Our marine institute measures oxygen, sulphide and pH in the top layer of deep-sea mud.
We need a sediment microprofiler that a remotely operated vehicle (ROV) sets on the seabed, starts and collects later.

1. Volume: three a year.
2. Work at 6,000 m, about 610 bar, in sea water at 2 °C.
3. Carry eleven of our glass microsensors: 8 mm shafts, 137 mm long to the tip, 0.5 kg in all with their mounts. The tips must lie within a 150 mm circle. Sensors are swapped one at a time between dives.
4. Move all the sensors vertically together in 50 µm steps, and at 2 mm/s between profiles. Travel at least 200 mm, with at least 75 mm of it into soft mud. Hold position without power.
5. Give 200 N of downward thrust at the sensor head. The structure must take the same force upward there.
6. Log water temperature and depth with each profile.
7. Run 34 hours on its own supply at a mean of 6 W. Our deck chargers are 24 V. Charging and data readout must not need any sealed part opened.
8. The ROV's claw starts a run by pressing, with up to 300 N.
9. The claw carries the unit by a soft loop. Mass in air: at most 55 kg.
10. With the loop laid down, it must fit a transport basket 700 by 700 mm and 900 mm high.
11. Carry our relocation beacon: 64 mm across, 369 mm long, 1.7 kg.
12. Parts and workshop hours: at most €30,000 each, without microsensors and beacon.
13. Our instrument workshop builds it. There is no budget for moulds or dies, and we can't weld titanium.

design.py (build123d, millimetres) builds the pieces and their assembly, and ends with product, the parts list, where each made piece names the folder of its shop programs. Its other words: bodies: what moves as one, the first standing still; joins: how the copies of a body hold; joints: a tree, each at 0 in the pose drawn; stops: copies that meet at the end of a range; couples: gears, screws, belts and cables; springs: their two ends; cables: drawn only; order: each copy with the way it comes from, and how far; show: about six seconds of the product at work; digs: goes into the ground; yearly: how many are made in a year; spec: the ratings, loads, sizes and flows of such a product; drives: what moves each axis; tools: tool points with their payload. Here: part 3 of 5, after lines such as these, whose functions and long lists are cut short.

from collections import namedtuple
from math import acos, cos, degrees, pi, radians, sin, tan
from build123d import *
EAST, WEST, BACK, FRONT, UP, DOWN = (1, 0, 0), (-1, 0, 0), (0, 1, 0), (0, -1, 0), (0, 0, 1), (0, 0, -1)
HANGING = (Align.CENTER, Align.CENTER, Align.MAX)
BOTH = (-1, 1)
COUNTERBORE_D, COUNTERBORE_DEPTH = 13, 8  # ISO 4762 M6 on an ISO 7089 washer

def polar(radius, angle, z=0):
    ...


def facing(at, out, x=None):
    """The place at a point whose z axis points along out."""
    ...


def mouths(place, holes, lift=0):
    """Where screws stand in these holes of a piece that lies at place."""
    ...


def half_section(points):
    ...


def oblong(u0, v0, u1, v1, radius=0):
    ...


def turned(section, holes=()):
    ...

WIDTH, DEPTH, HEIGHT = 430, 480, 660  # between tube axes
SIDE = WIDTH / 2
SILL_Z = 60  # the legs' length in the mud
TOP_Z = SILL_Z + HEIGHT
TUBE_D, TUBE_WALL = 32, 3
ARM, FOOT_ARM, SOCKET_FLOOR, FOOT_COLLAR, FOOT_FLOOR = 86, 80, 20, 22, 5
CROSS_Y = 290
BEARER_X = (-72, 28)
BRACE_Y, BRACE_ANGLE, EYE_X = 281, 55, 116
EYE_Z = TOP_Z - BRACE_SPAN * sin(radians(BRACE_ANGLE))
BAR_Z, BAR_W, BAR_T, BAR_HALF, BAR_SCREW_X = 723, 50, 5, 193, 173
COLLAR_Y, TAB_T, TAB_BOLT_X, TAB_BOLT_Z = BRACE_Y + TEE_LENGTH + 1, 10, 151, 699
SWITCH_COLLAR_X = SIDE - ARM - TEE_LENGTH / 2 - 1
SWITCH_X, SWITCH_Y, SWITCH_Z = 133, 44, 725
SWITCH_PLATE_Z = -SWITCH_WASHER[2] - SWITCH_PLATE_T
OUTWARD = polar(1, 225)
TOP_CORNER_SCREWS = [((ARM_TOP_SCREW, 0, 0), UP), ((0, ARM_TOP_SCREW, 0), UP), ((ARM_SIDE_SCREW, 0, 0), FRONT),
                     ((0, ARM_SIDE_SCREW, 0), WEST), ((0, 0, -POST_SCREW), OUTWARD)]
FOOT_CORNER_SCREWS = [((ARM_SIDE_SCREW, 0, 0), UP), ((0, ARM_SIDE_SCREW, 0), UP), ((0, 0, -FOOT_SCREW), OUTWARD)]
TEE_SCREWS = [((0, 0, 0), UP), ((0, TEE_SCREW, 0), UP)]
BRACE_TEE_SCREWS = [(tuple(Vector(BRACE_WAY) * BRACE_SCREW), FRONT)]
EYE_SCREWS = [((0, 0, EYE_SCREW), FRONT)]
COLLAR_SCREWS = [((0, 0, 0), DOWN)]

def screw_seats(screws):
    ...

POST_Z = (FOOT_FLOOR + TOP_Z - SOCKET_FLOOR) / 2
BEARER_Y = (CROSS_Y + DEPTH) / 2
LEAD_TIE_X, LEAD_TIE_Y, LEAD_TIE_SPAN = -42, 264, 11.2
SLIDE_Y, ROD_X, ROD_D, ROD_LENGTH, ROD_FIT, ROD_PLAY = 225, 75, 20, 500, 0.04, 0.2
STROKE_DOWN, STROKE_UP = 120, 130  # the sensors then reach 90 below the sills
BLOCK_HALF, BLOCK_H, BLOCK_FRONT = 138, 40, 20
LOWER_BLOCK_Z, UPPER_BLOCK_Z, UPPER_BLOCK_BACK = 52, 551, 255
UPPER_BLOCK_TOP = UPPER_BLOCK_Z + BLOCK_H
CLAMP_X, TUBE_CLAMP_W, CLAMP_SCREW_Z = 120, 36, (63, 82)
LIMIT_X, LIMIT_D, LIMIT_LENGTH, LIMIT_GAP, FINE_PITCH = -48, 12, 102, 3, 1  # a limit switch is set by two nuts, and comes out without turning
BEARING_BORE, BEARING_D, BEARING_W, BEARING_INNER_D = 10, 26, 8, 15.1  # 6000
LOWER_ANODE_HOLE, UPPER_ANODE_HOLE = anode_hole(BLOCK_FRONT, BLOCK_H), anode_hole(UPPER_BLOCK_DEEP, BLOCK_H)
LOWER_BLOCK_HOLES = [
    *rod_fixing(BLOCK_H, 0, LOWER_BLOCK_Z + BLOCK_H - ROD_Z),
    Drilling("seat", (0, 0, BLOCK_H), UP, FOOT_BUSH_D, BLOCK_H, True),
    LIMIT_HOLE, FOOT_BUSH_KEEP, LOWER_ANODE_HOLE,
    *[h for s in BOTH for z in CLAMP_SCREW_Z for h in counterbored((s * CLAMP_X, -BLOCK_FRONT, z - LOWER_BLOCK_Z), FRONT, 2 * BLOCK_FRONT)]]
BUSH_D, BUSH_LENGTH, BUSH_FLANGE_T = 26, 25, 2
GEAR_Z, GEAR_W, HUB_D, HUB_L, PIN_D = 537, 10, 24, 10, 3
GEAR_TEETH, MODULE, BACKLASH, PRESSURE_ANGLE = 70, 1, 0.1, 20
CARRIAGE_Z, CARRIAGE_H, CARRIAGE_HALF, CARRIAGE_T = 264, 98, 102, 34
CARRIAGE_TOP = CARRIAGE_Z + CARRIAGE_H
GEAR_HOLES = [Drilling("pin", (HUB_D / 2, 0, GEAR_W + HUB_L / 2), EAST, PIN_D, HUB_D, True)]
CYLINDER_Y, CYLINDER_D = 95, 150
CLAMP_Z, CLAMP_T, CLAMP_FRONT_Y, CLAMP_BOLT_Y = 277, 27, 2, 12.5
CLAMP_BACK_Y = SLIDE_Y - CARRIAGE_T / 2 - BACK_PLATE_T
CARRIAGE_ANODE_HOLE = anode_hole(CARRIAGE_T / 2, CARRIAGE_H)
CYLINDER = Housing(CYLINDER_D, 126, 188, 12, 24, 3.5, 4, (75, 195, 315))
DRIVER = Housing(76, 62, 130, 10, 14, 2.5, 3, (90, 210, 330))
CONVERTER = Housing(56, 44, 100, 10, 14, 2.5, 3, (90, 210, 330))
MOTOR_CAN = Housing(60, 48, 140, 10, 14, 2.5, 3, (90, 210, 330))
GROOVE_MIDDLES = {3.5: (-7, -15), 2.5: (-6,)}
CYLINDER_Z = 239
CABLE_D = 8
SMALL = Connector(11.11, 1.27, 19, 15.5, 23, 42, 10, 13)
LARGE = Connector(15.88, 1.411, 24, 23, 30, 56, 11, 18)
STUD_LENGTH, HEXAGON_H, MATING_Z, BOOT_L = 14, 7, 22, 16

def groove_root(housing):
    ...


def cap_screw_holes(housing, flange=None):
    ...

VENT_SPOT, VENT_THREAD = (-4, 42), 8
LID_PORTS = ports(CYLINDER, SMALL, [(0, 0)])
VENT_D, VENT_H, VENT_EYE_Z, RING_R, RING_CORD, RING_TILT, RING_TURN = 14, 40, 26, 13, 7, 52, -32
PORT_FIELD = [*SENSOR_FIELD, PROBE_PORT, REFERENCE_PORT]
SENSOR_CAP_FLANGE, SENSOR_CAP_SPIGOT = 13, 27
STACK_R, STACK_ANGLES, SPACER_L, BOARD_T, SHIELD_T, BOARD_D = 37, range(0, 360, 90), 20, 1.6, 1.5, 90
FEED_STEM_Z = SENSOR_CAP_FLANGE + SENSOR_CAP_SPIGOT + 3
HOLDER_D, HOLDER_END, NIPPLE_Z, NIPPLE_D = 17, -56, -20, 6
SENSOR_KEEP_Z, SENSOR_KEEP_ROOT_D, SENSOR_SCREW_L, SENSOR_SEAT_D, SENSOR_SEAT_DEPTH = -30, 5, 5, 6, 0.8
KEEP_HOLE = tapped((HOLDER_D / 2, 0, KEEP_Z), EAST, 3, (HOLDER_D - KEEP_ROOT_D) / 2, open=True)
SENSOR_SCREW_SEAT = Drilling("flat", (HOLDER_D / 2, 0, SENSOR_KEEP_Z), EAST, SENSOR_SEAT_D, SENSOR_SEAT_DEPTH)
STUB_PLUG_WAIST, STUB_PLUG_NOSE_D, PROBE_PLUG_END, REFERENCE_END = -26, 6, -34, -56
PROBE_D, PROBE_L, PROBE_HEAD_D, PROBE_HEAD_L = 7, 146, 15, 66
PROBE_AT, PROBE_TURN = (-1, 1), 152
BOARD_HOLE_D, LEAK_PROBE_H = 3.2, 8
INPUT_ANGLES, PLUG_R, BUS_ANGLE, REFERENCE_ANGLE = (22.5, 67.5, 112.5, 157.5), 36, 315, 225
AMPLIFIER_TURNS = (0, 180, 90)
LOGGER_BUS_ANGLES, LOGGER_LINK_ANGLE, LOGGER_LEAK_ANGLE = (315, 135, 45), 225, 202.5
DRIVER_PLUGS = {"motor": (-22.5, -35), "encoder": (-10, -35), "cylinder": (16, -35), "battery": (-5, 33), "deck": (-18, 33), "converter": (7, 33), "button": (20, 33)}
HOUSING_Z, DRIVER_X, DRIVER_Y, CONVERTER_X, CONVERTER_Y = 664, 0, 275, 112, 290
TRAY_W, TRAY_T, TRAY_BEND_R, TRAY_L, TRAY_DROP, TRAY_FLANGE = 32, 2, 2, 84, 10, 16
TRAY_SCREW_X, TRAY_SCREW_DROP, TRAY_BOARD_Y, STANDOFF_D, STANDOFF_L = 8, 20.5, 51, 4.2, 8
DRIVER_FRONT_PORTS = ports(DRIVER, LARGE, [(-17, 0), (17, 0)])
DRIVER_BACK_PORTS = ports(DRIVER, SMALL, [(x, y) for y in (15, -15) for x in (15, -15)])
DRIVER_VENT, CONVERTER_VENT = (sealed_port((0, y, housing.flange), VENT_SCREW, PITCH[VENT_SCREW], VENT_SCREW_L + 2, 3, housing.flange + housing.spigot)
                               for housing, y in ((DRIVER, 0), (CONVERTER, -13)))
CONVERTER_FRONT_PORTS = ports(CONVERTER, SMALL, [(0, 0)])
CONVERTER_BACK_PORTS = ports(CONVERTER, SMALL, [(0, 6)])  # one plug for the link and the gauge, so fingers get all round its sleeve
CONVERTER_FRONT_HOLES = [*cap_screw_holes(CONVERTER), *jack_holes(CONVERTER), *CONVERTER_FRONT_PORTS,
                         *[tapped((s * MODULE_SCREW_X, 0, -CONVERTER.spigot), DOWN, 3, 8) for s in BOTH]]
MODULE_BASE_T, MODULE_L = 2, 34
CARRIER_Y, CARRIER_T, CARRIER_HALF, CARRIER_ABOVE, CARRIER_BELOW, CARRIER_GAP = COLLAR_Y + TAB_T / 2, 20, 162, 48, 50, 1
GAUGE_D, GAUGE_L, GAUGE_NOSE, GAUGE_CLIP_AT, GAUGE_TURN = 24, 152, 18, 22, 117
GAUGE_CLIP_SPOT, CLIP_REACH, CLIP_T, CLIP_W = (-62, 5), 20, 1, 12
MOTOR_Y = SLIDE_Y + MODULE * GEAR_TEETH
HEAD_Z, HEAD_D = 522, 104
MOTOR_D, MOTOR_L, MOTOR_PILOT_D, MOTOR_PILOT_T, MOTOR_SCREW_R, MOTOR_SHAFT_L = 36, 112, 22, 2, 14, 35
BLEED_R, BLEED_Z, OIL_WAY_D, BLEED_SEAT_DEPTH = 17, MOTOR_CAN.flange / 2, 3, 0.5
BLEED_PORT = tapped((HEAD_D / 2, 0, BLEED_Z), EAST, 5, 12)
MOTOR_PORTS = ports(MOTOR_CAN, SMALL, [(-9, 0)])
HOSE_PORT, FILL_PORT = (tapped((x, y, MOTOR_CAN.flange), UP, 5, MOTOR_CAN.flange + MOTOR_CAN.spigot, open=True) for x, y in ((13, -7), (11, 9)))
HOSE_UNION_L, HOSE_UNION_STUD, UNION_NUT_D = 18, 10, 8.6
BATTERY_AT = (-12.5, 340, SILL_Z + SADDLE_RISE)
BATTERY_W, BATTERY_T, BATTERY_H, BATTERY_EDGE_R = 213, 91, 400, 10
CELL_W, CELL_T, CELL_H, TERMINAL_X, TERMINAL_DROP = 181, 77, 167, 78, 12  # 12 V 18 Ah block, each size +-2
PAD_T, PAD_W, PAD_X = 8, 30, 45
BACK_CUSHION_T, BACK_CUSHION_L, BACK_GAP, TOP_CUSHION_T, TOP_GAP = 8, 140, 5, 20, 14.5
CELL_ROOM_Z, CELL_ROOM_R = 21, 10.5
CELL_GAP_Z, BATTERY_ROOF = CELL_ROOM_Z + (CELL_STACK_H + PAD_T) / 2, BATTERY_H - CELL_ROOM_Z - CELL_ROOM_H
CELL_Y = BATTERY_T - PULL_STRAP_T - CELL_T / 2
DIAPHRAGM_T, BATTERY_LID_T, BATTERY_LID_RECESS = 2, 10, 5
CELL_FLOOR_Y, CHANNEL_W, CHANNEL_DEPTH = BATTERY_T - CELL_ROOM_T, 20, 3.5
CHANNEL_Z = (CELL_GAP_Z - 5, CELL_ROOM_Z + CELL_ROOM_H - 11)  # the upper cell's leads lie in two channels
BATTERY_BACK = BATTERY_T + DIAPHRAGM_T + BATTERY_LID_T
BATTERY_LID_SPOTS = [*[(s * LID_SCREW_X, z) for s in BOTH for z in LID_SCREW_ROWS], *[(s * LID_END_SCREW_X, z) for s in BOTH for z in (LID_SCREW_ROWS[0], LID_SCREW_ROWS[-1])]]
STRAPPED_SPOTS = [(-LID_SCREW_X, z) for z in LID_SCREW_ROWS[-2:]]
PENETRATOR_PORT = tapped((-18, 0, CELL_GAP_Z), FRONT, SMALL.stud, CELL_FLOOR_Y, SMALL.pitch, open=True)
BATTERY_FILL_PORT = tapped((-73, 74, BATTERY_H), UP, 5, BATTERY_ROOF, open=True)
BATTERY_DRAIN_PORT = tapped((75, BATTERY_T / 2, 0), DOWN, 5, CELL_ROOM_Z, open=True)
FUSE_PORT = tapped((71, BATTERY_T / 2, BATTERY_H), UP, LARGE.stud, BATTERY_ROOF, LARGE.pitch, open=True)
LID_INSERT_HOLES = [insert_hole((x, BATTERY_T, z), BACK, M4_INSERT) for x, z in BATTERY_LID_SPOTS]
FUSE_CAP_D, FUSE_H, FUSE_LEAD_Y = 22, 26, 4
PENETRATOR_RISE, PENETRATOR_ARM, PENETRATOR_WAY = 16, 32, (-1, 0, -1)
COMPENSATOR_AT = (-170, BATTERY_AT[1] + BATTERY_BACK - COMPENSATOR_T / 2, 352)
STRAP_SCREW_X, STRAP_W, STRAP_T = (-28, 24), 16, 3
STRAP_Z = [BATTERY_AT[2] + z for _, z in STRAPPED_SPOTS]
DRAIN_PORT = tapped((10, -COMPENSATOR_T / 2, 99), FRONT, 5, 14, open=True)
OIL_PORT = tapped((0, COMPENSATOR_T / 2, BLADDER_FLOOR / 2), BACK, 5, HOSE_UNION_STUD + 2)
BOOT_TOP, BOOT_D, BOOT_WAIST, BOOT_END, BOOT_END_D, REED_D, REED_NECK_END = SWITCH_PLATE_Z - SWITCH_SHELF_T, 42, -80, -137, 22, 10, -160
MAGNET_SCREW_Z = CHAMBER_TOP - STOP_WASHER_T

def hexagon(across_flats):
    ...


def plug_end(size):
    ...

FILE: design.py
def make_locking_sleeve(size):
    start, r = HEXAGON_H + 1, size.body / 2
    end = start + size.length
    with BuildPart() as piece:
        revolve(half_section([(r, start), (size.sleeve / 2, start, 0.8), (size.sleeve / 2, end, 0.8), (r - 1.5, end), (r - 1.5, end - 5), (r, end - 5)]), Axis.Z)
        rib = 0.38 if size is SMALL else 0.7
        with BuildSketch(Plane.XY.offset(end - 1)):
            with PolarLocations(size.sleeve / 2 - 0.4, 6 if size is SMALL else 12, 15):
                Circle(1.7)
        extrude(amount=-rib * size.length)
    return piece.part


INLINE_NUT_END, INLINE_END, INLINE_BOOT_D, INLINE_TIED_AT = -18, -40, 10, -30


def make_inline_socket():
    r = SMALL.body / 2
    return turned([(CABLE_D / 2, INLINE_END), (INLINE_BOOT_D / 2, INLINE_END, 0.5), (INLINE_BOOT_D / 2, INLINE_NUT_END - 3), (6, INLINE_NUT_END), (6, HEXAGON_H), (r, HEXAGON_H),
                   (r, MATING_Z, 0.7), (CABLE_D / 2, MATING_Z)])


def make_inline_nut():
    with BuildPart() as piece:
        revolve(half_section(oblong(6, INLINE_NUT_END, SMALL.sleeve / 2, HEXAGON_H)), Axis.Z)
        with BuildSketch(Plane.XY.offset(INLINE_NUT_END + 1)):
            with PolarLocations(SMALL.sleeve / 2 - 0.4, 6, 15):
                Circle(1.7)
        extrude(amount=12)
    return piece.part


# ---------------------------------------------------------------- beacon, bands and ties

BEACON_D, BEACON_HEAD_D, BEACON_LOW, BEACON_SHOULDER, BEACON_TOP, NET_T = 64, 44, -72, 218, 297, 1
BEACON_BEARING, BEACON_LEAN, BEACON_SPLAY, BEACON_Z = 57, 5, 2, 445  # it bears on the post below, and on the bridle's hitch above
BEACON_REACH = (TUBE_D + BEACON_D) / 2 + NET_T + 2.2
BEACON_PLACE = Pos(-SIDE, DEPTH, BEACON_Z) * Rot(0, 0, BEACON_BEARING) * Pos(BEACON_REACH, 0, 0) * Rot(-BEACON_LEAN, BEACON_SPLAY, 0)
NET_PITCH, NET_RING, NET_STRANDS, NET_STRAND, NET_STRETCH = 9, 5.5, 20, 3.5, 0.04
BEACON_TAPE_AT, BEACON_TAPE_W = (104, 193), 24
BEACON_TIE_Z, BEACON_TIE_W = 481, 5
BEACON_BAND_Z, BAND_W, BAND_T, BAND_TAIL = (468, 620), 12, 0.8, 58
BATTERY_BAND_Z, BATTERY_BAND_W, BATTERY_BAND_TILT, BATTERY_BAND_DIP = 460, 9, 10, 8
BATTERY_TIE_Z, BATTERY_TIE_W = 334, 8
TIE_W, TIE_T, POST_TAPE_Z, POST_TAPE_W = 4, 1.2, 345, 30


def make_beacon():
    r, head = BEACON_D / 2, BEACON_HEAD_D / 2
    return turned([(0, BEACON_LOW), (r, BEACON_LOW, 3), (r, BEACON_SHOULDER), (head + 1, BEACON_SHOULDER + 12), (head + 1, BEACON_TOP - 60), (head, BEACON_TOP - 60),
                   (head, BEACON_TOP, 2), (0, BEACON_TOP)])


def make_beacon_net():
    r, levels = BEACON_D / 2, range(BEACON_LOW + 4, BEACON_SHOULDER - 6, NET_PITCH)
    with BuildPart() as piece:
        with BuildSketch(Plane.XZ):
            with Locations(*[(r + (NET_T - NET_STRETCH) / 2, z + NET_RING / 2) for z in levels]):
                Rectangle(NET_T + NET_STRETCH, NET_RING)
        revolve(axis=Axis.Z)
        with BuildSketch(Plane.XY.offset(levels[0] + 1)):
            with PolarLocations(r + NET_T / 2, NET_STRANDS, 9):
                Rectangle(NET_T - 0.3, NET_STRAND)
        extrude(amount=levels[-1] - levels[0])
    return piece.part


def girdle(circles, grow, plane=Plane.XY):
    """The face inside a band that is drawn tight round the circles (x, y, r), which follow each other anticlockwise."""
    tangents = []
    for (x0, y0, r0), (x1, y1, r1) in zip(circles, circles[1:] + circles[:1]):
        run = Vector(x1 - x0, y1 - y0)
        normal = run.normalized().rotate(Axis.Z, -degrees(acos((r0 - r1) / run.length)))
        tangents.append((Vector(x0, y0) + normal * (r0 + grow), Vector(x1, y1) + normal * (r1 + grow)))
    with BuildSketch(plane) as sketch:
        with BuildLine():
            for (start, end), (following, _) in zip(tangents, tangents[1:] + tangents[:1]):
                Line(start, end)
                TangentArc(end, following, tangent=end - start)
        make_face()
    return sketch.sketch


def worm_drive(place):
    with Locations(place):
        Cylinder(5.5, 24)
        Box(9, BAND_W + 1, 18, align=(Align.MAX, Align.CENTER, Align.CENTER))
        add(Solid.extrude(hexagon(7).face(), (0, 0, 19)))


def post_and_beacon(z, slack):
    """Their circles at a height; the origin is on the post's axis, and x points to the beacon."""
    splay, lean = ((z - BEACON_Z) * tan(radians(angle)) for angle in (BEACON_SPLAY, BEACON_LEAN))
    return [(0, 0, TUBE_D / 2), (BEACON_REACH + splay, lean, BEACON_D / 2 + NET_T + slack)]


def make_beacon_band(z):
    def round_both(level, grow):
        return girdle(post_and_beacon(z + level, 0.18), grow, Plane.XY.offset(level))

    with BuildPart() as piece:
        loft([round_both(s * BAND_W / 2, BAND_T) for s in BOTH])
        worm_drive(Rot(0, 0, 20 + (z - BEACON_Z) / 10) * Pos(16, TUBE_D / 2 + 8, 0) * Rot(0, 0, 90) * Rot(90, 0, 0))
        loft([round_both(s * (BAND_W / 2 + 1), 0) for s in BOTH], mode=Mode.SUBTRACT)
    return piece.part


def make_lower_beacon_band():
    return make_beacon_band(BEACON_BAND_Z[0])


def make_upper_beacon_band():
    return make_beacon_band(BEACON_BAND_Z[1])


BATTERY_CORNERS = [(-BATTERY_W / 2 + BATTERY_EDGE_R, BATTERY_EDGE_R, BATTERY_EDGE_R), (BATTERY_W / 2 - BATTERY_EDGE_R, BATTERY_EDGE_R, BATTERY_EDGE_R),
                   (BATTERY_W / 2 - 0.1, BATTERY_BACK - 0.1, 0.15), (-BATTERY_W / 2 + 0.1, BATTERY_BACK - 0.1, 0.15)]


def make_battery_band():
    """A second clamp lengthens the first, and its own worm hangs idle."""
    slant = Rot(0, -BATTERY_BAND_TILT, 0)
    loop = slant * Rot(-BATTERY_BAND_DIP, 0, 0)
    with BuildPart() as piece:
        extrude(girdle(BATTERY_CORNERS, BAND_T), 50, both=True)
        extrude(girdle(BATTERY_CORNERS, 0), 50, both=True, mode=Mode.SUBTRACT)
        with Locations(loop):
            Box(2 * BATTERY_W, 4 * BATTERY_T, BATTERY_BAND_W, mode=Mode.INTERSECT)
        worm_drive(Pos(BATTERY_W / 2 + 9.2, BATTERY_T / 2, 12) * Rot(90 - BATTERY_BAND_DIP, 0, 0))
        with Locations(slant * Pos(-BATTERY_W / 2 + BATTERY_EDGE_R, -BAND_T / 2, 0)):
            Box(BAND_TAIL, BAND_T, BATTERY_BAND_W, align=(Align.MAX, Align.CENTER, Align.CENTER))
        worm_drive(slant * Pos(-BATTERY_W / 2 + BATTERY_EDGE_R + 12 - BAND_TAIL, -9.2, 0) * Rot(0, 0, -90) * Rot(90, 0, 0))
    return piece.part


def make_tie(circles, width, head_at):
    """A cable tie round the circles, with its head on the first one."""
    x, y, r = circles[0]
    with BuildPart() as piece:
        extrude(girdle(circles, TIE_T), width / 2, both=True)
        with Locations(Pos(x, y) * Rot(0, 0, head_at) * Pos(r + 3.3, 0)):
            Box(6, 8, width + 3)
        extrude(girdle(circles, 0), width, both=True, mode=Mode.SUBTRACT)
    return piece.part


TIED_CABLE = (TUBE_D + CABLE_D + 1) / 2
INLINE_REACH = (TUBE_D + SMALL.sleeve) / 2 + 1.5
INLINE_SLOPE, INLINE_TIE_AT = 0.25, 17


def make_battery_tie():
    post = (-SIDE - BATTERY_AT[0], DEPTH - BATTERY_AT[1], TUBE_D / 2)
    return make_tie([post, *BATTERY_CORNERS[:3]], BATTERY_TIE_W, 150)


def make_beacon_tie():
    return make_tie(post_and_beacon(BEACON_TIE_Z, 0.4)[::-1], BEACON_TIE_W, 60)


def make_cable_tie():
    return make_tie([(0, 0, TUBE_D / 2), (TIED_CABLE, 0, CABLE_D / 2 + 0.5)], TIE_W, 150)


def make_connector_tie():
    return make_tie([(0, 0, TUBE_D / 2), (INLINE_REACH, 0, SMALL.sleeve / 2 + 1)], TIE_W, 95)


def make_lead_tie():
    """Through the top bar and round the in-line socket; x points down."""
    r, above = INLINE_BOOT_D / 2, -INLINE_BOOT_D / 2 - BAR_T + 0.4
    return make_tie([(0, 0, r), (above, 3.9, 0.4), (above, -3.9, 0.4)], TIE_W, 0)


GAUGE_JOINT_AT = (46, 318, 738)


def make_gauge_tie():
    """Round the in-line socket's nut and the whole top bar; x points back and y up."""
    back, up = BRACE_Y - GAUGE_JOINT_AT[1], BAR_Z - GAUGE_JOINT_AT[2]
    edges = [(back + s * (BAR_W / 2 - 0.1), up + z, 0.15) for s, z in ((-1, BAR_T - 0.1), (-1, 0.1), (1, 0.1))]
    return make_tie([(0, 0, SMALL.sleeve / 2), *edges], TIE_W, 20)


# ---------------------------------------------------------------- standard parts

CAP_HEAD = {3: (5.5, 2.5), 4: (7, 3), 5: (8.5, 4), 6: (10, 5), 8: (13, 6)}  # ISO 4762: head, key
NUT_SIZE = {5: (8, 4.7), 6: (10, 5.2), 8: (13, 6.8), 10: (16, 5), 12: (18, 6)}  # across flats, height; 10 and 12 are thin
WASHER = {3: (3.2, 7, 0.5), 4: (4.3, 9, 0.8), 5: (5.3, 10, 1), 6: (6.4, 12, 1.6), 8: (8.4, 16, 1.6)}
WIDE_WASHER = (6.4, 18, 1.6)  # ISO 7093
Discs = namedtuple("Discs", "bore d thickness sets fitted")  # DIN 2093, series A; thickness is that of one nested set
CLAMP_DISCS, SADDLE_DISCS = Discs(8.2, 16, 1.8, 6, 11.8), Discs(6.2, 12.5, 0.7, 2, 1.75)  # free: 12.9 and 2


def shank(d, length):
    return [(0, -length), (d / 2, -length, 0.1 * d)]


def socket_screw(section, key, top, depth):
    with BuildPart() as piece:
        revolve(half_section(section), Axis.Z)
        extrude(Pos(0, 0, top) * hexagon(key), -depth, mode=Mode.SUBTRACT)
    return piece.part


def make_cap_screw(d, length):
    head, key = CAP_HEAD[d]
    return socket_screw([*shank(d, length), (d / 2, 0), (head / 2, 0), (head / 2, d, 0.1 * d), (0, d)], key, d, 0.55 * d)


def make_button_screw(d, length):
    r, h = 0.95 * d, 0.55 * d
    return socket_screw([*shank(d, length), (d / 2, 0), (r, 0), (r, 0.15 * h), (0.9 * r, 0.4 * h), (0.7 * r, 0.75 * h), (0.4 * r, h), (0, h)], 0.6 * d, h, 0.6 * h)


def make_countersunk_screw(d, length):
    r = 1.12 * d
    return socket_screw([*shank(d, length), (d / 2, d / 2 - r), (r, 0), (0, 0)], 0.625 * d, 0, 0.44 * d)


def make_set_screw(d, length):
    return socket_screw([*shank(d, length), (d / 2, 0), (0, 0)], d / 2, 0, 0.6 * d)


def make_hexagon_bolt(d, length, flange=0):
    with BuildPart() as piece:
        revolve(half_section([*shank(d, length), (d / 2, 0), *([(flange / 2, 0), (flange / 2, 1.1), (0, 2.5)] if flange else [(0, 0)])]), Axis.Z)
        extrude(hexagon(NUT_SIZE[d][0]), 6.6 if flange else 4)
    return piece.part


def make_tapping_screw(d, length):
    r, h = 0.95 * d, 0.83 * d
    with BuildPart() as piece:
        revolve(half_section([(0, -length), (0.1 * d, -length), (d / 2, 0.8 * d - length), (d / 2, 0), (r, 0), (r, 0.58 * h), (0.66 * r, h), (0, h)]), Axis.Z)
        with Locations((0, 0, h)):
            for size in ((d, d / 4), (d / 4, d)):
                Box(*size, h / 2, align=HANGING, mode=Mode.SUBTRACT)
    return piece.part


def make_nut(d):
    across, height = NUT_SIZE[d]
    with BuildPart() as piece:
        extrude(hexagon(across), height)
        revolve(half_section([(d / 2, 0), (across / 2, 0), (0.6 * across, 0.15 * d), (0.6 * across, height - 0.15 * d), (across / 2, height), (d / 2, height)]), Axis.Z, mode=Mode.INTERSECT)
    return piece.part


def make_locking_nut(d):
    across, height = NUT_SIZE[d]
    with BuildPart() as piece:
        add(make_nut(d))
        revolve(half_section([(d / 2, height), (0.47 * across, height), (0.4 * across, height + 0.3 * d), (d / 2, height + 0.3 * d)]), Axis.Z)
    return piece.part


def make_washer(bore, outside, thickness):
    return turned(oblong(bore / 2, 0, outside / 2, thickness))


def make_o_ring(bore, cord):
    with BuildPart() as piece:
        Torus((bore + cord) / 2, cord / 2)
    return piece.part


def make_cap_seal(housing):
    """The ring as it sits: stretched 1 to 2.5 % onto its groove's root."""
    return make_o_ring(2 * groove_root(housing), housing.cord)


def make_pin(d, length):
    return turned([(0, 0), (d / 2, 0, 0.1 * d), (d / 2, length, 0.1 * d), (0, length)])


def make_magnet(d, length):
    return turned([(0, 0), (d / 2, 0, 0.2), (d / 2, length, 0.2), (0, length)])


def make_insert(insert):
    return turned([(insert.size / 2, -insert.length), (insert.d / 2, -insert.length, 0.8), (insert.d / 2, 0), (insert.size / 2, 0)])


def make_disc_springs(discs):
    """The sets face each other in turn, and the stack bears at both ends on its inner edge."""
    inner, outer, pair, t, land = discs.bore / 2, discs.d / 2, 2 * discs.fitted / discs.sets, discs.thickness, 0.6
    section = [(inner, 0), (inner + land, 0), (outer, pair / 2 - t), (outer, pair / 2 + t), (inner + land, pair), (inner, pair), (inner, pair - t), (outer - land, pair / 2), (inner, t)]
    with BuildPart() as piece:
        for k in range(discs.sets // 2):
            revolve(half_section([(r, z + k * pair) for r, z in section]), Axis.Z)
    return piece.part


def make_board_spacer():
    with BuildPart() as piece:
        extrude(hexagon(5.5), SPACER_L)
        Cylinder(1.5, 6, align=HANGING)
        with Locations((0, 0, SPACER_L)):
            Cylinder(1.5, 8, align=HANGING, mode=Mode.SUBTRACT)
    return piece.part


def make_bearing_inner_ring():
    return turned(oblong(BEARING_BORE / 2, 0, BEARING_INNER_D / 2, BEARING_W))


def make_bearing_outer_ring():
    inner, land = BEARING_INNER_D / 2 + 0.05, BEARING_D / 2 - 2.5
    return turned([(inner, 0.3), (land, 0.3), (land, 0), (BEARING_D / 2, 0), (BEARING_D / 2, BEARING_W), (land, BEARING_W), (land, BEARING_W - 0.3), (inner, BEARING_W - 0.3)])

# ---------------------------------------------------------------- where the copies stand

FLIP, ALONG_Y, FACE_FRONT = Rot(0, 180, 0), Rot(0, 0, 90), Rot(90, 0, 0)
NODES = [Pos(-SIDE, 0), Pos(SIDE, 0) * Rot(0, 0, 90), Pos(SIDE, DEPTH) * Rot(0, 0, 180), Pos(-SIDE, DEPTH) * Rot(0, 0, 270)]
top_corners = [node * Pos(0, 0, TOP_Z) for node in NODES]
foot_corners = [node * Pos(0, 0, SILL_Z) for node in NODES]
posts = [node * Location(Plane((0, 0, POST_Z), UP, OUTWARD)) for node in NODES]
tees = [*[Pos(s * SIDE, CROSS_Y, SILL_Z) * Rot(0, 0, s * 90) for s in BOTH], *[Pos(x, CROSS_Y, SILL_Z) for x in BEARER_X],
        *[Pos(x, DEPTH, SILL_Z) * Rot(0, 0, 180) for x in BEARER_X]]
brace_tees = [Pos(s * SIDE, BRACE_Y, TOP_Z) * Rot(0, 0, 90 + s * 90) for s in BOTH]
brace_eyes = [Pos(s * EYE_X, BRACE_Y, EYE_Z) * Rot(0, s * (90 - BRACE_ANGLE), 0) for s in BOTH]
carrier_collars = [Pos(s * SIDE, COLLAR_Y, TOP_Z) * Rot(0, 0, 90 + s * 90) for s in BOTH]
switch_collar = Pos(SWITCH_COLLAR_X, 0, TOP_Z)
bearers = [Pos(x, BEARER_Y, SILL_Z) for x in BEARER_X]
tube_clamps = [Pos(s * CLAMP_X, CROSS_Y, SILL_Z) for s in BOTH]
top_bar = Pos(0, BRACE_Y, BAR_Z)


def seats(places, screws):
    return [place * seat for place in places for seat in screw_seats(screws)]


corner_screws = seats(top_corners, TOP_CORNER_SCREWS) + seats(foot_corners, FOOT_CORNER_SCREWS)
tee_screws = seats(tees, TEE_SCREWS)
brace_screws = seats(brace_tees, BRACE_TEE_SCREWS) + seats(brace_eyes, EYE_SCREWS)
collar_screws = seats([*carrier_collars, switch_collar], COLLAR_SCREWS)


def on_slide(z, x=0):
    return Pos(x, SLIDE_Y, z)


def on_cylinder(z, x=0):
    return Pos(x, CYLINDER_Y, z)


def sunk(holes, out=None):
    """The counterbored holes among them."""
    return [h for h in holes if h.d == COUNTERBORE_D and h.kind == "flat" and out in (None, h.out)]


lower_block, upper_block, carriage, motor_plate = on_slide(LOWER_BLOCK_Z), on_slide(UPPER_BLOCK_Z), on_slide(CARRIAGE_Z), on_slide(UPPER_BLOCK_TOP)
back_plate, clamp_plate = Pos(0, CLAMP_BACK_Y), on_cylinder(CLAMP_Z)
guide_bushes = [place for s in BOTH for place in (on_slide(CARRIAGE_TOP, s * ROD_X), on_slide(CARRIAGE_Z, s * ROD_X) * FLIP)]
buffer_springs = [on_slide(z, s * ROD_X) for z in (LOWER_BLOCK_Z + BLOCK_H, CARRIAGE_TOP + BUSH_FLANGE_T) for s in BOTH]
rod_screws = [place for s in BOTH for place in (on_slide(LOWER_BLOCK_Z, s * ROD_X) * FLIP, on_slide(UPPER_BLOCK_TOP, s * ROD_X))]
LIMIT_Z = (CARRIAGE_Z - STROKE_DOWN - LIMIT_GAP - LIMIT_LENGTH, CARRIAGE_TOP + STROKE_UP + LIMIT_GAP)
limit_nuts = [on_slide(z, LIMIT_X) * Rot(0, 0, 30) for block in (LOWER_BLOCK_Z, UPPER_BLOCK_Z) for z in (block - NUT_SIZE[12][1], block + BLOCK_H)]
screw_gear, drive_nut = on_slide(GEAR_Z + GEAR_W) * FLIP, carriage * FLIP
anodes = mouths(lower_block, [LOWER_ANODE_HOLE]) + mouths(upper_block, [UPPER_ANODE_HOLE]) + mouths(carriage, [CARRIAGE_ANODE_HOLE])


def closures(tube, housing):
    return tube * Pos(0, 0, housing.length), tube * FLIP


def cap_seals(caps, housing):
    return [cap * Pos(0, 0, z) for cap in caps for z in GROOVE_MIDDLES[housing.cord]]


cylinder = on_cylinder(CYLINDER_Z)
driver = Pos(DRIVER_X, DRIVER_Y + DRIVER.length, HOUSING_Z) * FACE_FRONT
converter = Pos(CONVERTER_X, CONVERTER_Y + CONVERTER.length, HOUSING_Z) * FACE_FRONT
motor_can = Pos(0, MOTOR_Y, HEAD_Z - MOTOR_CAN.length)
lid, sensor_cap = closures(cylinder, CYLINDER)
driver_front, driver_back = closures(driver, DRIVER)
converter_front, converter_back = closures(converter, CONVERTER)
motor_head, motor_cap = closures(motor_can, MOTOR_CAN)
motor_shaft = motor_head * Rot(0, 0, 180 / GEAR_TEETH)
motor_gear = motor_shaft * Pos(0, 0, GEAR_Z - HEAD_Z)
gear_pins = [pin for gear in (screw_gear, motor_gear) for pin in mouths(gear, GEAR_HOLES)]
bleed_port = mouths(motor_head, [BLEED_PORT], -BLEED_SEAT_DEPTH)[0]
vent_screws = mouths(driver_back, DRIVER_VENT[:1]) + mouths(converter_back, CONVERTER_VENT[:1])
cylinder_washers = mouths(lid, cap_screw_holes(CYLINDER)) + mouths(sensor_cap, cap_screw_holes(CYLINDER, SENSOR_CAP_FLANGE))
housing_screws = [place for housing, caps in ((DRIVER, (driver_front, driver_back)), (CONVERTER, (converter_front, converter_back)), (MOTOR_CAN, (motor_head, motor_cap)))
                  for cap in caps for place in mouths(cap, cap_screw_holes(housing))]
vent_plug = lid * Pos(*VENT_SPOT, CYLINDER.flange) * Rot(0, 0, RING_TURN)

PORT_Z = CYLINDER_Z - SENSOR_CAP_FLANGE
feedthroughs = [on_cylinder(PORT_Z) * Pos(polar(r, a)) * Rot(0, 0, way) for r, a, way in PORT_FIELD]
*sensors, probe_port, reference_port = feedthroughs
holder_screws = [screw for place in feedthroughs for screw in mouths(place, [KEEP_HOLE])]
sensor_screws = [screw for place in sensors for screw in mouths(place, [SENSOR_SCREW_SEAT], -SENSOR_SEAT_DEPTH)]
nipples = [place * facing((HOLDER_D / 2, 0, NIPPLE_Z), EAST) for place in sensors]
STACK_Z = CYLINDER_Z + SENSOR_CAP_SPIGOT
DECK_Z = [STACK_Z + (k + 1) * SPACER_L + k * BOARD_T for k in range(4)]
LOGGER_Z = DECK_Z[3] + SHIELD_T + SPACER_L
amplifier_boards = [on_cylinder(z) * Rot(0, 0, turn) for z, turn in zip(DECK_Z, AMPLIFIER_TURNS)]
stack_spacers = [on_cylinder(z - SPACER_L) * Pos(polar(STACK_R, a)) for z in (*DECK_Z, LOGGER_Z) for a in STACK_ANGLES]
leak_probe = on_cylinder(STACK_Z) * Pos(polar(54, 180))
side_probe = Pos(*PROBE_AT, CLAMP_Z + CLAMP_T + PROBE_HEAD_D / 2) * Rot(0, 0, PROBE_TURN + 90) * FACE_FRONT

driver_tray = Pos(DRIVER_X, DRIVER_Y + DRIVER.spigot, HOUSING_Z)
driver_board = driver_tray * Pos(0, TRAY_BOARD_Y, STANDOFF_L - TRAY_T - TRAY_DROP)
module_spacers = mouths(converter_front, CONVERTER_FRONT_HOLES[-2:])
module = converter_front * Pos(0, 0, -CONVERTER.spigot - SPACER_L) * FLIP
carrier = Pos(0, CARRIER_Y, HOUSING_Z)
gauge_clip = carrier * Pos(*GAUGE_CLIP_SPOT, CARRIER_ABOVE + CLIP_T + GAUGE_D / 2) * Rot(0, 0, GAUGE_TURN + 90) * FACE_FRONT
depth_gauge = gauge_clip * Pos(0, 0, -GAUGE_CLIP_AT)

battery, compensator = Pos(BATTERY_AT), Pos(COMPENSATOR_AT)
battery_lid = battery * Pos(0, BATTERY_T + DIAPHRAGM_T)
cells = [battery * Pos(0, CELL_Y, CELL_ROOM_Z + PAD_T + k * (PAD_T + CELL_H)) * Rot(0, 0, 180 * k) for k in range(2)]
cell_pads = [cell * Pos(s * PAD_X, 0, -PAD_T) for cell in cells for s in BOTH]
back_cushions = [Pos(cell.position) * Pos(s * PAD_X, -CELL_T / 2, CELL_H / 2) * FACE_FRONT for cell in cells for s in BOTH]
top_cushions = [cells[1] * Pos(s * PAD_X, 0, CELL_H + (TOP_GAP - TOP_CUSHION_T) / 2) for s in BOTH]  # drawn free, into cell and roof alike
penetrator = battery * facing(PENETRATOR_PORT.at, FRONT, PENETRATOR_WAY)
straps = [facing((COMPENSATOR_AT[0], BATTERY_AT[1] + BATTERY_BACK, z), BACK, EAST) for z in STRAP_Z]
lid_inserts = mouths(battery, LID_INSERT_HOLES)
lid_washers = [battery * facing((x, BATTERY_BACK, z), BACK) for x, z in BATTERY_LID_SPOTS if (x, z) not in STRAPPED_SPOTS]
battery_lid_screws = [battery * facing((x, BATTERY_BACK + (STRAP_T if (x, z) in STRAPPED_SPOTS else WASHER[4][2]), z), BACK) for x, z in BATTERY_LID_SPOTS]
fill_ports = mouths(battery, [BATTERY_FILL_PORT, BATTERY_DRAIN_PORT]) + mouths(compensator, [DRAIN_PORT])
hose_unions = mouths(motor_cap, [HOSE_PORT]) + mouths(compensator, [OIL_PORT])
switch = Pos(SWITCH_X, SWITCH_Y, SWITCH_Z)
switch_plate = switch * Pos(0, 0, SWITCH_PLATE_Z)
magnet_screw = switch * Pos(0, 0, MAGNET_SCREW_Z) * FLIP

connector_tie = facing((SIDE, 186, TOP_Z), BACK, WEST)
lead_tie = facing((LEAD_TIE_X, LEAD_TIE_Y, BAR_Z - INLINE_BOOT_D / 2), FRONT, DOWN)
DECK_JOINT = lead_tie * Pos(0, 0, -INLINE_TIED_AT)
BUTTON_JOINT = facing((connector_tie * Pos(INLINE_REACH, 0)).position, (0, -1, -INLINE_SLOPE)) * Pos(0, 0, -INLINE_TIE_AT)
GAUGE_JOINT = facing(GAUGE_JOINT_AT, EAST, BACK)
inline_joints = [DECK_JOINT, BUTTON_JOINT]
small_ports = [*mouths(lid, LID_PORTS), *mouths(motor_cap, MOTOR_PORTS), *mouths(driver_back, DRIVER_BACK_PORTS),
               *mouths(converter_back, CONVERTER_BACK_PORTS), *mouths(converter_front, CONVERTER_FRONT_PORTS)]
large_ports = mouths(driver_front, DRIVER_FRONT_PORTS)
small_plugs = [*small_ports, *inline_joints, GAUGE_JOINT]
# The five connectors of the two back caps differ in their pins, so no plug fits another's port.
PINS = {"Battery": 2, "Button": 3, "Link": 4, "Converter": 6, "Small": 8}
PLUG_KINDS = ("Small", "Small", "Battery", "Link", "Small", "Button", "Converter", "Small", "Small", "Small", "Gauge")


def of_kind(kind, places):
    return [place for place, its in zip(places, PLUG_KINDS) if its == kind]


splice, SPLICE_D, SPLICE_L = facing((SWITCH_X + 2, 66, 547), BACK), 13, 62
FRONT_TIE_X, SIDE_TIE_Y = (-108, -20, 62), (132, 172, 212)
FRONT_TIE_WAY, SIDE_TIE_WAY = Vector(0, -0.2, -1).normalized(), Vector(-0.5, 0, -1).normalized()
cable_ties = [facing((x, 0, TOP_Z), EAST, FRONT_TIE_WAY) for x in FRONT_TIE_X] + [facing((-SIDE, y, TOP_Z), BACK, SIDE_TIE_WAY) for y in SIDE_TIE_Y]
# The bridle's four legs hang slack: they lie loose beside each other from BUNCH up to the knot. Lifted, they spread from the knot,
# which rises to 140 above the top rails, and run straight to their posts, clear of the carrier and the housings.
BUNCH, BUNCH_R, BUNCH_TWIST = Vector(-10, 243, 778), 11, 90
BUNCH_L = 45
KNOT = BUNCH + (0, 0, BUNCH_L)

# ---------------------------------------------------------------- cables, hose and ropes


def run(d, finish, *points):
    """A cable through points; a point is (x, y, z), or a Lead that also gives its way and its body."""
    stations = [p if isinstance(p, Lead) else Lead(Vector(p), None, None) for p in points]
    result, body = [], "cage"
    for k, (at, way, on) in enumerate(stations):
        before, after = stations[max(k - 1, 0)].at, stations[min(k + 1, len(stations) - 1)].at
        way = way or sum(((b - a).normalized() for a, b in ((before, at), (at, after)) if a != b), Vector())
        body = on or body
        result.append([body, [round(v, 2) for v in at], [round(v, 3) for v in way.normalized()]])
    return {"d": d, "finish": finish, "through": result}


Lead = namedtuple("Lead", "at way body")


def leaving(place, z=0, body=None):
    return Lead((place * Pos(0, 0, z)).position, place.z_axis.direction, body)


def entering(place, z=0, body=None):
    return Lead((place * Pos(0, 0, z)).position, -place.z_axis.direction, body)


def into_plug(port, body=None):
    return entering(port, plug_end(SMALL), body), entering(port, MATING_Z)


def out_of_plug(port, size=SMALL):
    return leaving(port, MATING_Z), leaving(port, plug_end(size))


def tied(tie):
    return leaving(tie * Pos(TIED_CABLE, 0))


COIL_AT, COIL_R, COIL_PITCH, COIL_TAPER = (-134, 230, 704), 50, 9, 6


def spare_coil():
    """The motor cable's spare length hangs in turns in front of the top bar."""
    return [(Pos(COIL_AT) * FACE_FRONT * Pos(polar(COIL_R - COIL_TAPER * a / 360, 180 - a, COIL_PITCH * a / 360))).position for a in range(20, 861, 40)]


def coil_tie():
    """A tie round the coil's three turns, at their top."""
    middle = Pos(COIL_AT) * Pos(0, -1.25 * COIL_PITCH, COIL_R - 1.25 * COIL_TAPER)
    along, across = Vector(0, COIL_PITCH, COIL_TAPER) * 1.6, Vector(0, -COIL_TAPER, COIL_PITCH) * 0.7
    return [middle.position + along * u + across * v for u, v, _ in (polar(1, a) for a in range(0, 361, 30))]


def on_board(board, angle):
    return board * Pos(polar(PLUG_R, angle, BOARD_T))


def up_the_wall(board, angle, radius=53):
    """A lead that rises beside the stack and arches onto a board's plug."""
    return [Lead((board * Pos(polar(radius, angle, 2))).position, Vector(UP), None), entering(on_board(board, angle), 4)]


def under_the_stack(feed, board, angle, radius):
    """A lead from an inner port: it runs out beneath the boards, and rises to its plug."""
    bearing = angle + AMPLIFIER_TURNS[amplifier_boards.index(board)]
    way_out = [(on_cylinder(STACK_Z + z) * Pos(polar(r, bearing))).position for r, z in ((18, 15), (44, 13))]
    return run(1.5, WIRE, leaving(feed, FEED_STEM_Z, "carriage"), *way_out, Lead((on_cylinder(DECK_Z[0] + 1) * Pos(polar(radius, bearing))).position, Vector(UP), None),
               *up_the_wall(board, angle, radius)[board is amplifier_boards[0]:])


def driver_plug(name):
    return entering(driver_board * Pos(*DRIVER_PLUGS[name], BOARD_T), 4)


def stud_end(port, body=None):
    return entering(port, -STUD_LENGTH, body)


def cap_inside(port, housing):
    return entering(port, -housing.flange - housing.spigot - 1)


# The cap that closes a housing is connected while it stands off its seat, so each of its leads has 120 or more to spare, coiled or folded inside
FOLD_START, FOLD_R, FOLD_REACH, DRIVER_FOLD_R, DRIVER_FOLD_REACH, LID_COIL_Z = 34, 20.5, 74, 28, 90, 17
DRIVER_FOLDS = {"battery": (129, 103), "converter": (51, 77), "deck": (160, 134), "button": (20, 46)}
MODULE_FOLD, SERIAL_FOLD, MOTOR_FOLD, ENCODER_FOLD = (10, 45), (54, 90), (35, 90), (0, 180)


def folded(tube, out, back, reach=FOLD_REACH, radius=FOLD_R):
    """A lead runs into a tube along its wall at one angle, and returns at another."""
    middle, half = (out + back) / 2, (back - out) / 2
    start, *turn, end = [tube * Pos(polar(radius, middle - half * u, reach + radius * radians(abs(half)) * v)) for u, v, _ in (polar(1, a) for a in range(0, 181, 30))]
    return [leaving(start, FOLD_START - reach), leaving(start), *[place.position for place in turn], entering(end), entering(end, FOLD_START - reach)]


def turned_in(fold, end):
    """A fold goes on by half a turn, onto a terminal that faces the cap."""
    across = end.at - fold[-1].at
    across -= end.way * across.dot(end.way)
    return [*fold, Lead(end.at - across, -end.way, None), Lead(end.at - (across + end.way * across.length) / 2, across, None), end]


def over_the_board(port, name):
    """A lead from the driver's back cap: it rises behind the board's edge, and is folded above the board."""
    mouth, fold = cap_inside(port * Pos(0, 0, 5), DRIVER), folded(driver, *DRIVER_FOLDS[name], DRIVER_FOLD_REACH, DRIVER_FOLD_R)
    return run(2, WIRE, stud_end(port), mouth, (mouth.at + fold[0].at) / 2, *fold[:-1], driver_plug(name))


def lid_coil():
    """The lid's lead swings out from the middle, and goes round above the logger to its plug."""
    steps = [(LOGGER_LINK_ANGLE + 75 + a, min(a, 90)) for a in range(20, 261, 40)]
    return [leaving(logger * facing(polar(PLUG_R * sin(radians(swing)), at, LID_COIL_Z), polar(1, at + swing))) for at, swing in steps]


def terminal(cell, sign):
    return cell * Pos(sign * TERMINAL_X, 0, CELL_H - TERMINAL_DROP + 4)


def down_the_channel(side):
    x, y = side * TERMINAL_X, CELL_FLOOR_Y - CHANNEL_DEPTH / 2
    return [(battery * Pos(x, 22, CHANNEL_Z[1] - 3)).position, *[entering(battery * Pos(x, y, z)) for z in (CHANNEL_Z[1] - 20, CELL_GAP_Z + 12)],
            (battery * Pos(x, 16, CELL_GAP_Z - 1)).position]


def between_the_cells(y):
    """In front of the pads, to the penetrator."""
    return [*[leaving(battery * facing((x, y, CELL_GAP_Z), WEST)) for x in (PAD_X + PAD_W / 2, 0)], leaving(penetrator, -CELL_FLOOR_Y)]


RUBBER, WIRE, ROPE = "black rubber", "white plastic", "#2b2d30 rope"
lid_port, motor_port, battery_port, link_port, deck_port, button_port, converter_port, deck_in_port = small_ports
logger = on_cylinder(LOGGER_Z)
input_plugs = [(board, angle) for board in amplifier_boards for angle in INPUT_ANGLES]
fuse = mouths(battery, [FUSE_PORT])[0]

outer_cables = [
    run(CABLE_D, RUBBER, leaving(penetrator * Pos(0, 0, PENETRATOR_RISE) * Rot(0, 90, 0), PENETRATOR_ARM), (-92, 323, 240), (-128, 321, 262), (-146, 320, 340),
        (-152, 319, 460), (-154, 323, 570), (-175, 300, 618), (-226, 240, 664), (-238, 205, 703), (-239, 165, 731), (-238, 122, 722), (-232, 104, 692), (-216, 128, 676),
        (-222, 200, 680), (-236, 262, 668), (-222, 340, 656), (-214, 392, 660), (-170, 424, 672), (-110, 470, 676), (-55, 522, 677), *into_plug(battery_port)),
    run(CABLE_D, RUBBER, *out_of_plug(large_ports[0], LARGE), (-42, 135, 650), (-120, 105, 650), (-200, 82, 682), *[tied(t) for t in cable_ties[3:]], (-203, 236, 692),
        *spare_coil(), (-100, 226, 696), (-80, 262, 660), (-72, 290, 630), (-74, 316, 560), (-72, 318, 330), (-40, 304, 262), *into_plug(motor_port)),
    run(CABLE_D, RUBBER, *out_of_plug(large_ports[1], LARGE), (8, 142, 638), (-45, 150, 612), (-118, 158, 600), (-140, 162, 566), Lead(Vector(-100, 166, 545), None, "carriage"), (-36, 122, 540),
        *into_plug(lid_port)),  # 400 of free loop take up the stroke
    run(6, RUBBER, entering(switch, REED_NECK_END), leaving(splice)),
    run(SPLICE_D, RUBBER, leaving(splice), leaving(splice, SPLICE_L)),  # a moulded splice
    run(6, RUBBER, leaving(splice, SPLICE_L), (138, 185, 544), (156, 228, 560), (150, 234, 640), (150, 228, 715), (160, 200, 752), (166, 140, 738), (160, 98, 700),
        (176, 100, 672), *into_plug(BUTTON_JOINT)),
    run(6, RUBBER, entering(BUTTON_JOINT, MATING_Z), entering(BUTTON_JOINT, INLINE_END), (160, 262, 746), (100, 250, 742), (62, 240, 700), (60, 258, 640), (76, 320, 602), (80, 380, 602), (66, 470, 630),
        (45, 512, 648), *into_plug(button_port)),
    run(CABLE_D, RUBBER, *out_of_plug(deck_port), (-50, 524, 650), (-95, 480, 655), (-112, 400, 610), (-110, 345, 602), (-108, 305, 640), (-86, 312, 698), leaving(DECK_JOINT, INLINE_END),
        leaving(DECK_JOINT, MATING_Z)),
    run(CABLE_D, RUBBER, *out_of_plug(DECK_JOINT), (-44, 100, 716), (-78, 56, 700), (-128, 46, 688), (-138, 12, 688), *[tied(t) for t in cable_ties[:3]],
        (118, -14, 680), (152, -4, 662), (188, 34, 668), (186, 80, 670), (146, 128, 664), (116, 170, 662), *into_plug(deck_in_port)),
    run(6, RUBBER, *out_of_plug(link_port), (62, 516, 675), *into_plug(converter_port)),
    run(5, RUBBER, entering(depth_gauge), (-26, 313, 735), leaving(GAUGE_JOINT, INLINE_END), leaving(GAUGE_JOINT, MATING_Z)),
    run(5, RUBBER, *out_of_plug(GAUGE_JOINT), (146, 319, 762), (167, 328, 775), (174, 346, 779), (161, 364, 771), (100, 385, 735), (70, 440, 701),
        (70, 485, 695), (84, 500, 686), (103, 495, 675), entering(converter_port, plug_end(SMALL))),
    run(4, RUBBER, entering(on_slide(LIMIT_Z[0], LIMIT_X)), (LIMIT_X + 4, 244, 20), (-34, 260, 56), (-20, 268, 160), entering(motor_port, plug_end(SMALL))),
    run(4, RUBBER, leaving(on_slide(LIMIT_Z[1], LIMIT_X), LIMIT_LENGTH), (-54, 246, 620), (-64, 272, 600), (-64, 300, 520), (-60, 304, 330), (-25, 298, 276), entering(motor_port, plug_end(SMALL))),
    run(4, RUBBER, entering(side_probe, 0, "carriage"), (8, 0, 328), (-10, 12, 352), (-56, 34, 366), (-100, 84, 346), (-114, 112, 290), (-114, 112, 205), (-86, 102, 170), (-48, 100, 170),
        leaving(probe_port, PROBE_PLUG_END)),
    run(7, "#8fe05a rubber", leaving(hose_unions[0], HOSE_UNION_L), (-20, 287, 336), (-38, 284, 328), (-56, 281, 336), (-63, 280, 358), (-44, 312, 414), (-8, 332, 424),
        (50, 331, 395), (102, 344, 374), (108, 436, 368), (66, 466, 362), (-60, 470, 358), (-118, 486, 358), (-144, 489, 358), (-163, 480, 358),
        entering(hose_unions[1], HOSE_UNION_L)),
    run(5, WIRE, (-196, 472, 345), (-196, 466, 270), (-208, 460, 205), *[(NODES[3] * Pos(polar(19, a, 182 - a / 60))).position for a in range(0, -361, -60)], (-231, 458, 168), (-246, 460, 139)),
    run(3, WIRE, *coil_tie()),
    run(14, "#c9d3d8 plastic", BUNCH + (38, 19, -4), KNOT + (36, 19, 0), KNOT + (32, 14, 80), KNOT + (34, 2, 112))]  # a chafing hose on the bridle's tail

inner_wires = [
    *[run(1.5, WIRE, leaving(feed, FEED_STEM_Z, "carriage"), *up_the_wall(board, angle)) for feed, (board, angle) in zip(feedthroughs[:8], input_plugs)],
    *[under_the_stack(feed, board, angle, 58) for feed, (board, angle) in zip((sensors[8], sensors[10], sensors[9]), input_plugs[8:])],
    under_the_stack(probe_port, amplifier_boards[2], INPUT_ANGLES[3], 58),  # the Pt1000, to the fourth input, which excites it
    under_the_stack(reference_port, amplifier_boards[0], REFERENCE_ANGLE, 53),
    *[run(2, WIRE, leaving(on_board(board, BUS_ANGLE), 4, "carriage"), (board * Pos(polar(46, BUS_ANGLE, 14))).position, (board * Pos(polar(55, BUS_ANGLE, 28))).position, *up_the_wall(logger, angle, 55))
      for board, angle in zip(amplifier_boards, LOGGER_BUS_ANGLES)],
    run(1.5, WIRE, leaving(leak_probe, LEAK_PROBE_H, "carriage"), (on_cylinder(DECK_Z[3] + 5) * Pos(polar(53, 190))).position, *up_the_wall(logger, LOGGER_LEAK_ANGLE)),
    run(3, WIRE, stud_end(lid_port, "carriage"), cap_inside(lid_port, CYLINDER), *lid_coil(), entering(on_board(logger, LOGGER_LINK_ANGLE), 4)),
    *[run(3, WIRE, stud_end(port), cap_inside(port, DRIVER), driver_plug(name)) for port, name in ((large_ports[0], "motor"), (large_ports[0], "encoder"), (large_ports[1], "cylinder"))],
    *[over_the_board(port, name) for port, name in ((battery_port, "battery"), (link_port, "converter"), (deck_port, "deck"), (button_port, "button"))],
    *[run(1.5, colour, stud_end(converter_port * Pos(2.5 * u, 2.5 * v)), cap_inside(converter_port * Pos(2.5 * u, 2.5 * v), CONVERTER),
          *turned_in(folded(converter, *[v * (90 + u * (90 - a)) for a in MODULE_FOLD]), entering(module * Pos(5 * u, 5 * v), MODULE_L)))
      for u, colour in zip(BOTH, ("red plastic", RUBBER)) for v in BOTH],  # 24 V in and 12 V out
    run(2, WIRE, stud_end(deck_in_port), cap_inside(deck_in_port, CONVERTER), *folded(converter_front * FLIP, *SERIAL_FOLD), *folded(converter, *SERIAL_FOLD[::-1])[1:],
        leaving(converter_port, -CONVERTER.flange - CONVERTER.spigot - 1), leaving(converter_port, -STUD_LENGTH)),  # the serial line, on to the depth gauge
    run(3, WIRE, stud_end(motor_port), cap_inside(motor_port, MOTOR_CAN),
        *turned_in(folded(motor_can, *ENCODER_FOLD), leaving(motor_head, -MOTOR_L))),  # the encoder's lead, between the motor's two
    *[run(1.5, colour, stud_end(motor_port * Pos(0, 2.5 * s)), cap_inside(motor_port * Pos(0, 2.5 * s), MOTOR_CAN),
          *turned_in(folded(motor_can, *[s * a for a in MOTOR_FOLD]), leaving(motor_head * Pos(0, 8 * s), -MOTOR_L)))
      for s, colour in zip(BOTH, ("red plastic", RUBBER))],
    run(2.5, "red plastic", leaving(terminal(cells[1], -1)), leaving(fuse * Pos(0, FUSE_LEAD_Y), -BATTERY_ROOF)),
    run(2.5, "red plastic", entering(fuse * Pos(0, -FUSE_LEAD_Y), -BATTERY_ROOF), *down_the_channel(1), *between_the_cells(22)),
    run(2.5, "blue plastic", leaving(terminal(cells[1], 1)), *down_the_channel(-1), entering(terminal(cells[0], -1))),
    run(2.5, RUBBER, leaving(terminal(cells[0], 1)), (battery * Pos(TERMINAL_X - 4, 38, CELL_GAP_Z)).position, *between_the_cells(28))]

ROPE_D, STRAND_D, STRAND_R, LAY, HITCH_Z = 9, 4.6, 2.4, 36, TOP_Z - ARM - 7


def laid_rope(*points):
    """Three strands laid round a line through the points."""
    line = Edge.make_spline([Vector(p) for p in points])
    count = round(4 * line.length / LAY)
    frames = [line.location_at(k / count, frame_method=FrameMethod.CORRECTED) for k in range(count + 1)]
    return [run(STRAND_D, ROPE, *[(frame * Pos(polar(STRAND_R, 90 * k + start))).position for k, frame in enumerate(frames)]) for start in (0, 120, 240)]


def hitch(node, turns=2, z=HITCH_Z):
    """Turns round a post, beneath its top corner."""
    reach = (TUBE_D + ROPE_D) / 2 + 1
    return [(node * Pos(polar(reach, a + 100, z - ROPE_D * a / 360))).position for a in range(0, 360 * turns - 45, 45)]


def stopper(start, end):
    """A knot: tight turns round the rope between two points."""
    along = facing(start, Vector(end) - Vector(start))
    return run(ROPE_D - 1, ROPE, *[(along * Pos(polar(ROPE_D * 0.75, a, (Vector(end) - Vector(start)).length * a / 1080))).position for a in range(0, 1081, 60)])


def bunched(bearing):
    """A leg from the knot down to where it leaves the others."""
    return [KNOT, *[BUNCH + polar(BUNCH_R, bearing + BUNCH_TWIST * share, BUNCH_L * share) for share in (0.7, 0.4, 0.1)], BUNCH + polar(2.5 * BUNCH_R, bearing, -12)]


FRONT_KNOT, BACK_KNOT = ((178, 44, 634), (192, 24, 629)), ((-190, 428, 652), (-204, 444, 638))

ropes = [
    stopper(*FRONT_KNOT), stopper(*BACK_KNOT),
    *laid_rope(*bunched(230), (-105, 130, 708), (-186, 34, 634), *hitch(NODES[0]), (-196, 52, 618), (-205, 100, 622)),
    *laid_rope(*bunched(310), (95, 128, 706), (150, 82, 662), *FRONT_KNOT, *hitch(NODES[1])[:-2], (244, -18, 614), (274, -25, 599)),
    *laid_rope(*bunched(50), (52, 316, 759), (100, 372, 722), (150, 420, 690), (186, 448, 634), *hitch(NODES[2])),
    *laid_rope(*bunched(130), (-62, 296, 752), (-108, 350, 732), (-150, 396, 692), *BACK_KNOT, (-194, 462, 618), *hitch(NODES[3], 1, BEACON_BAND_Z[1] - BAND_W), (-200, 450, 616),
               (-212, 446, 627), (-230, 456, 626), (-246, 460, 622), (-256, 462, 616)),
    *laid_rope(KNOT, *[KNOT + polar(11, a, 6 + a / 30) for a in range(0, 1081, 60)], KNOT + (-8, 0, 70), KNOT + (-40, 0, 130), KNOT + (0, 0, 175), KNOT + (40, 0, 130), KNOT + (10, 0, 70), KNOT)]


# ---------------------------------------------------------------- assembly


def raised(places, lift):
    return [place * Pos(0, 0, lift) for place in places]


def on_washers(places):
    return raised(places, WASHER[6][2])


def copies(shape, places):
    return [place * shape for place in places]


block_washers = mouths(lower_block, sunk(LOWER_BLOCK_HOLES), -COUNTERBORE_DEPTH)
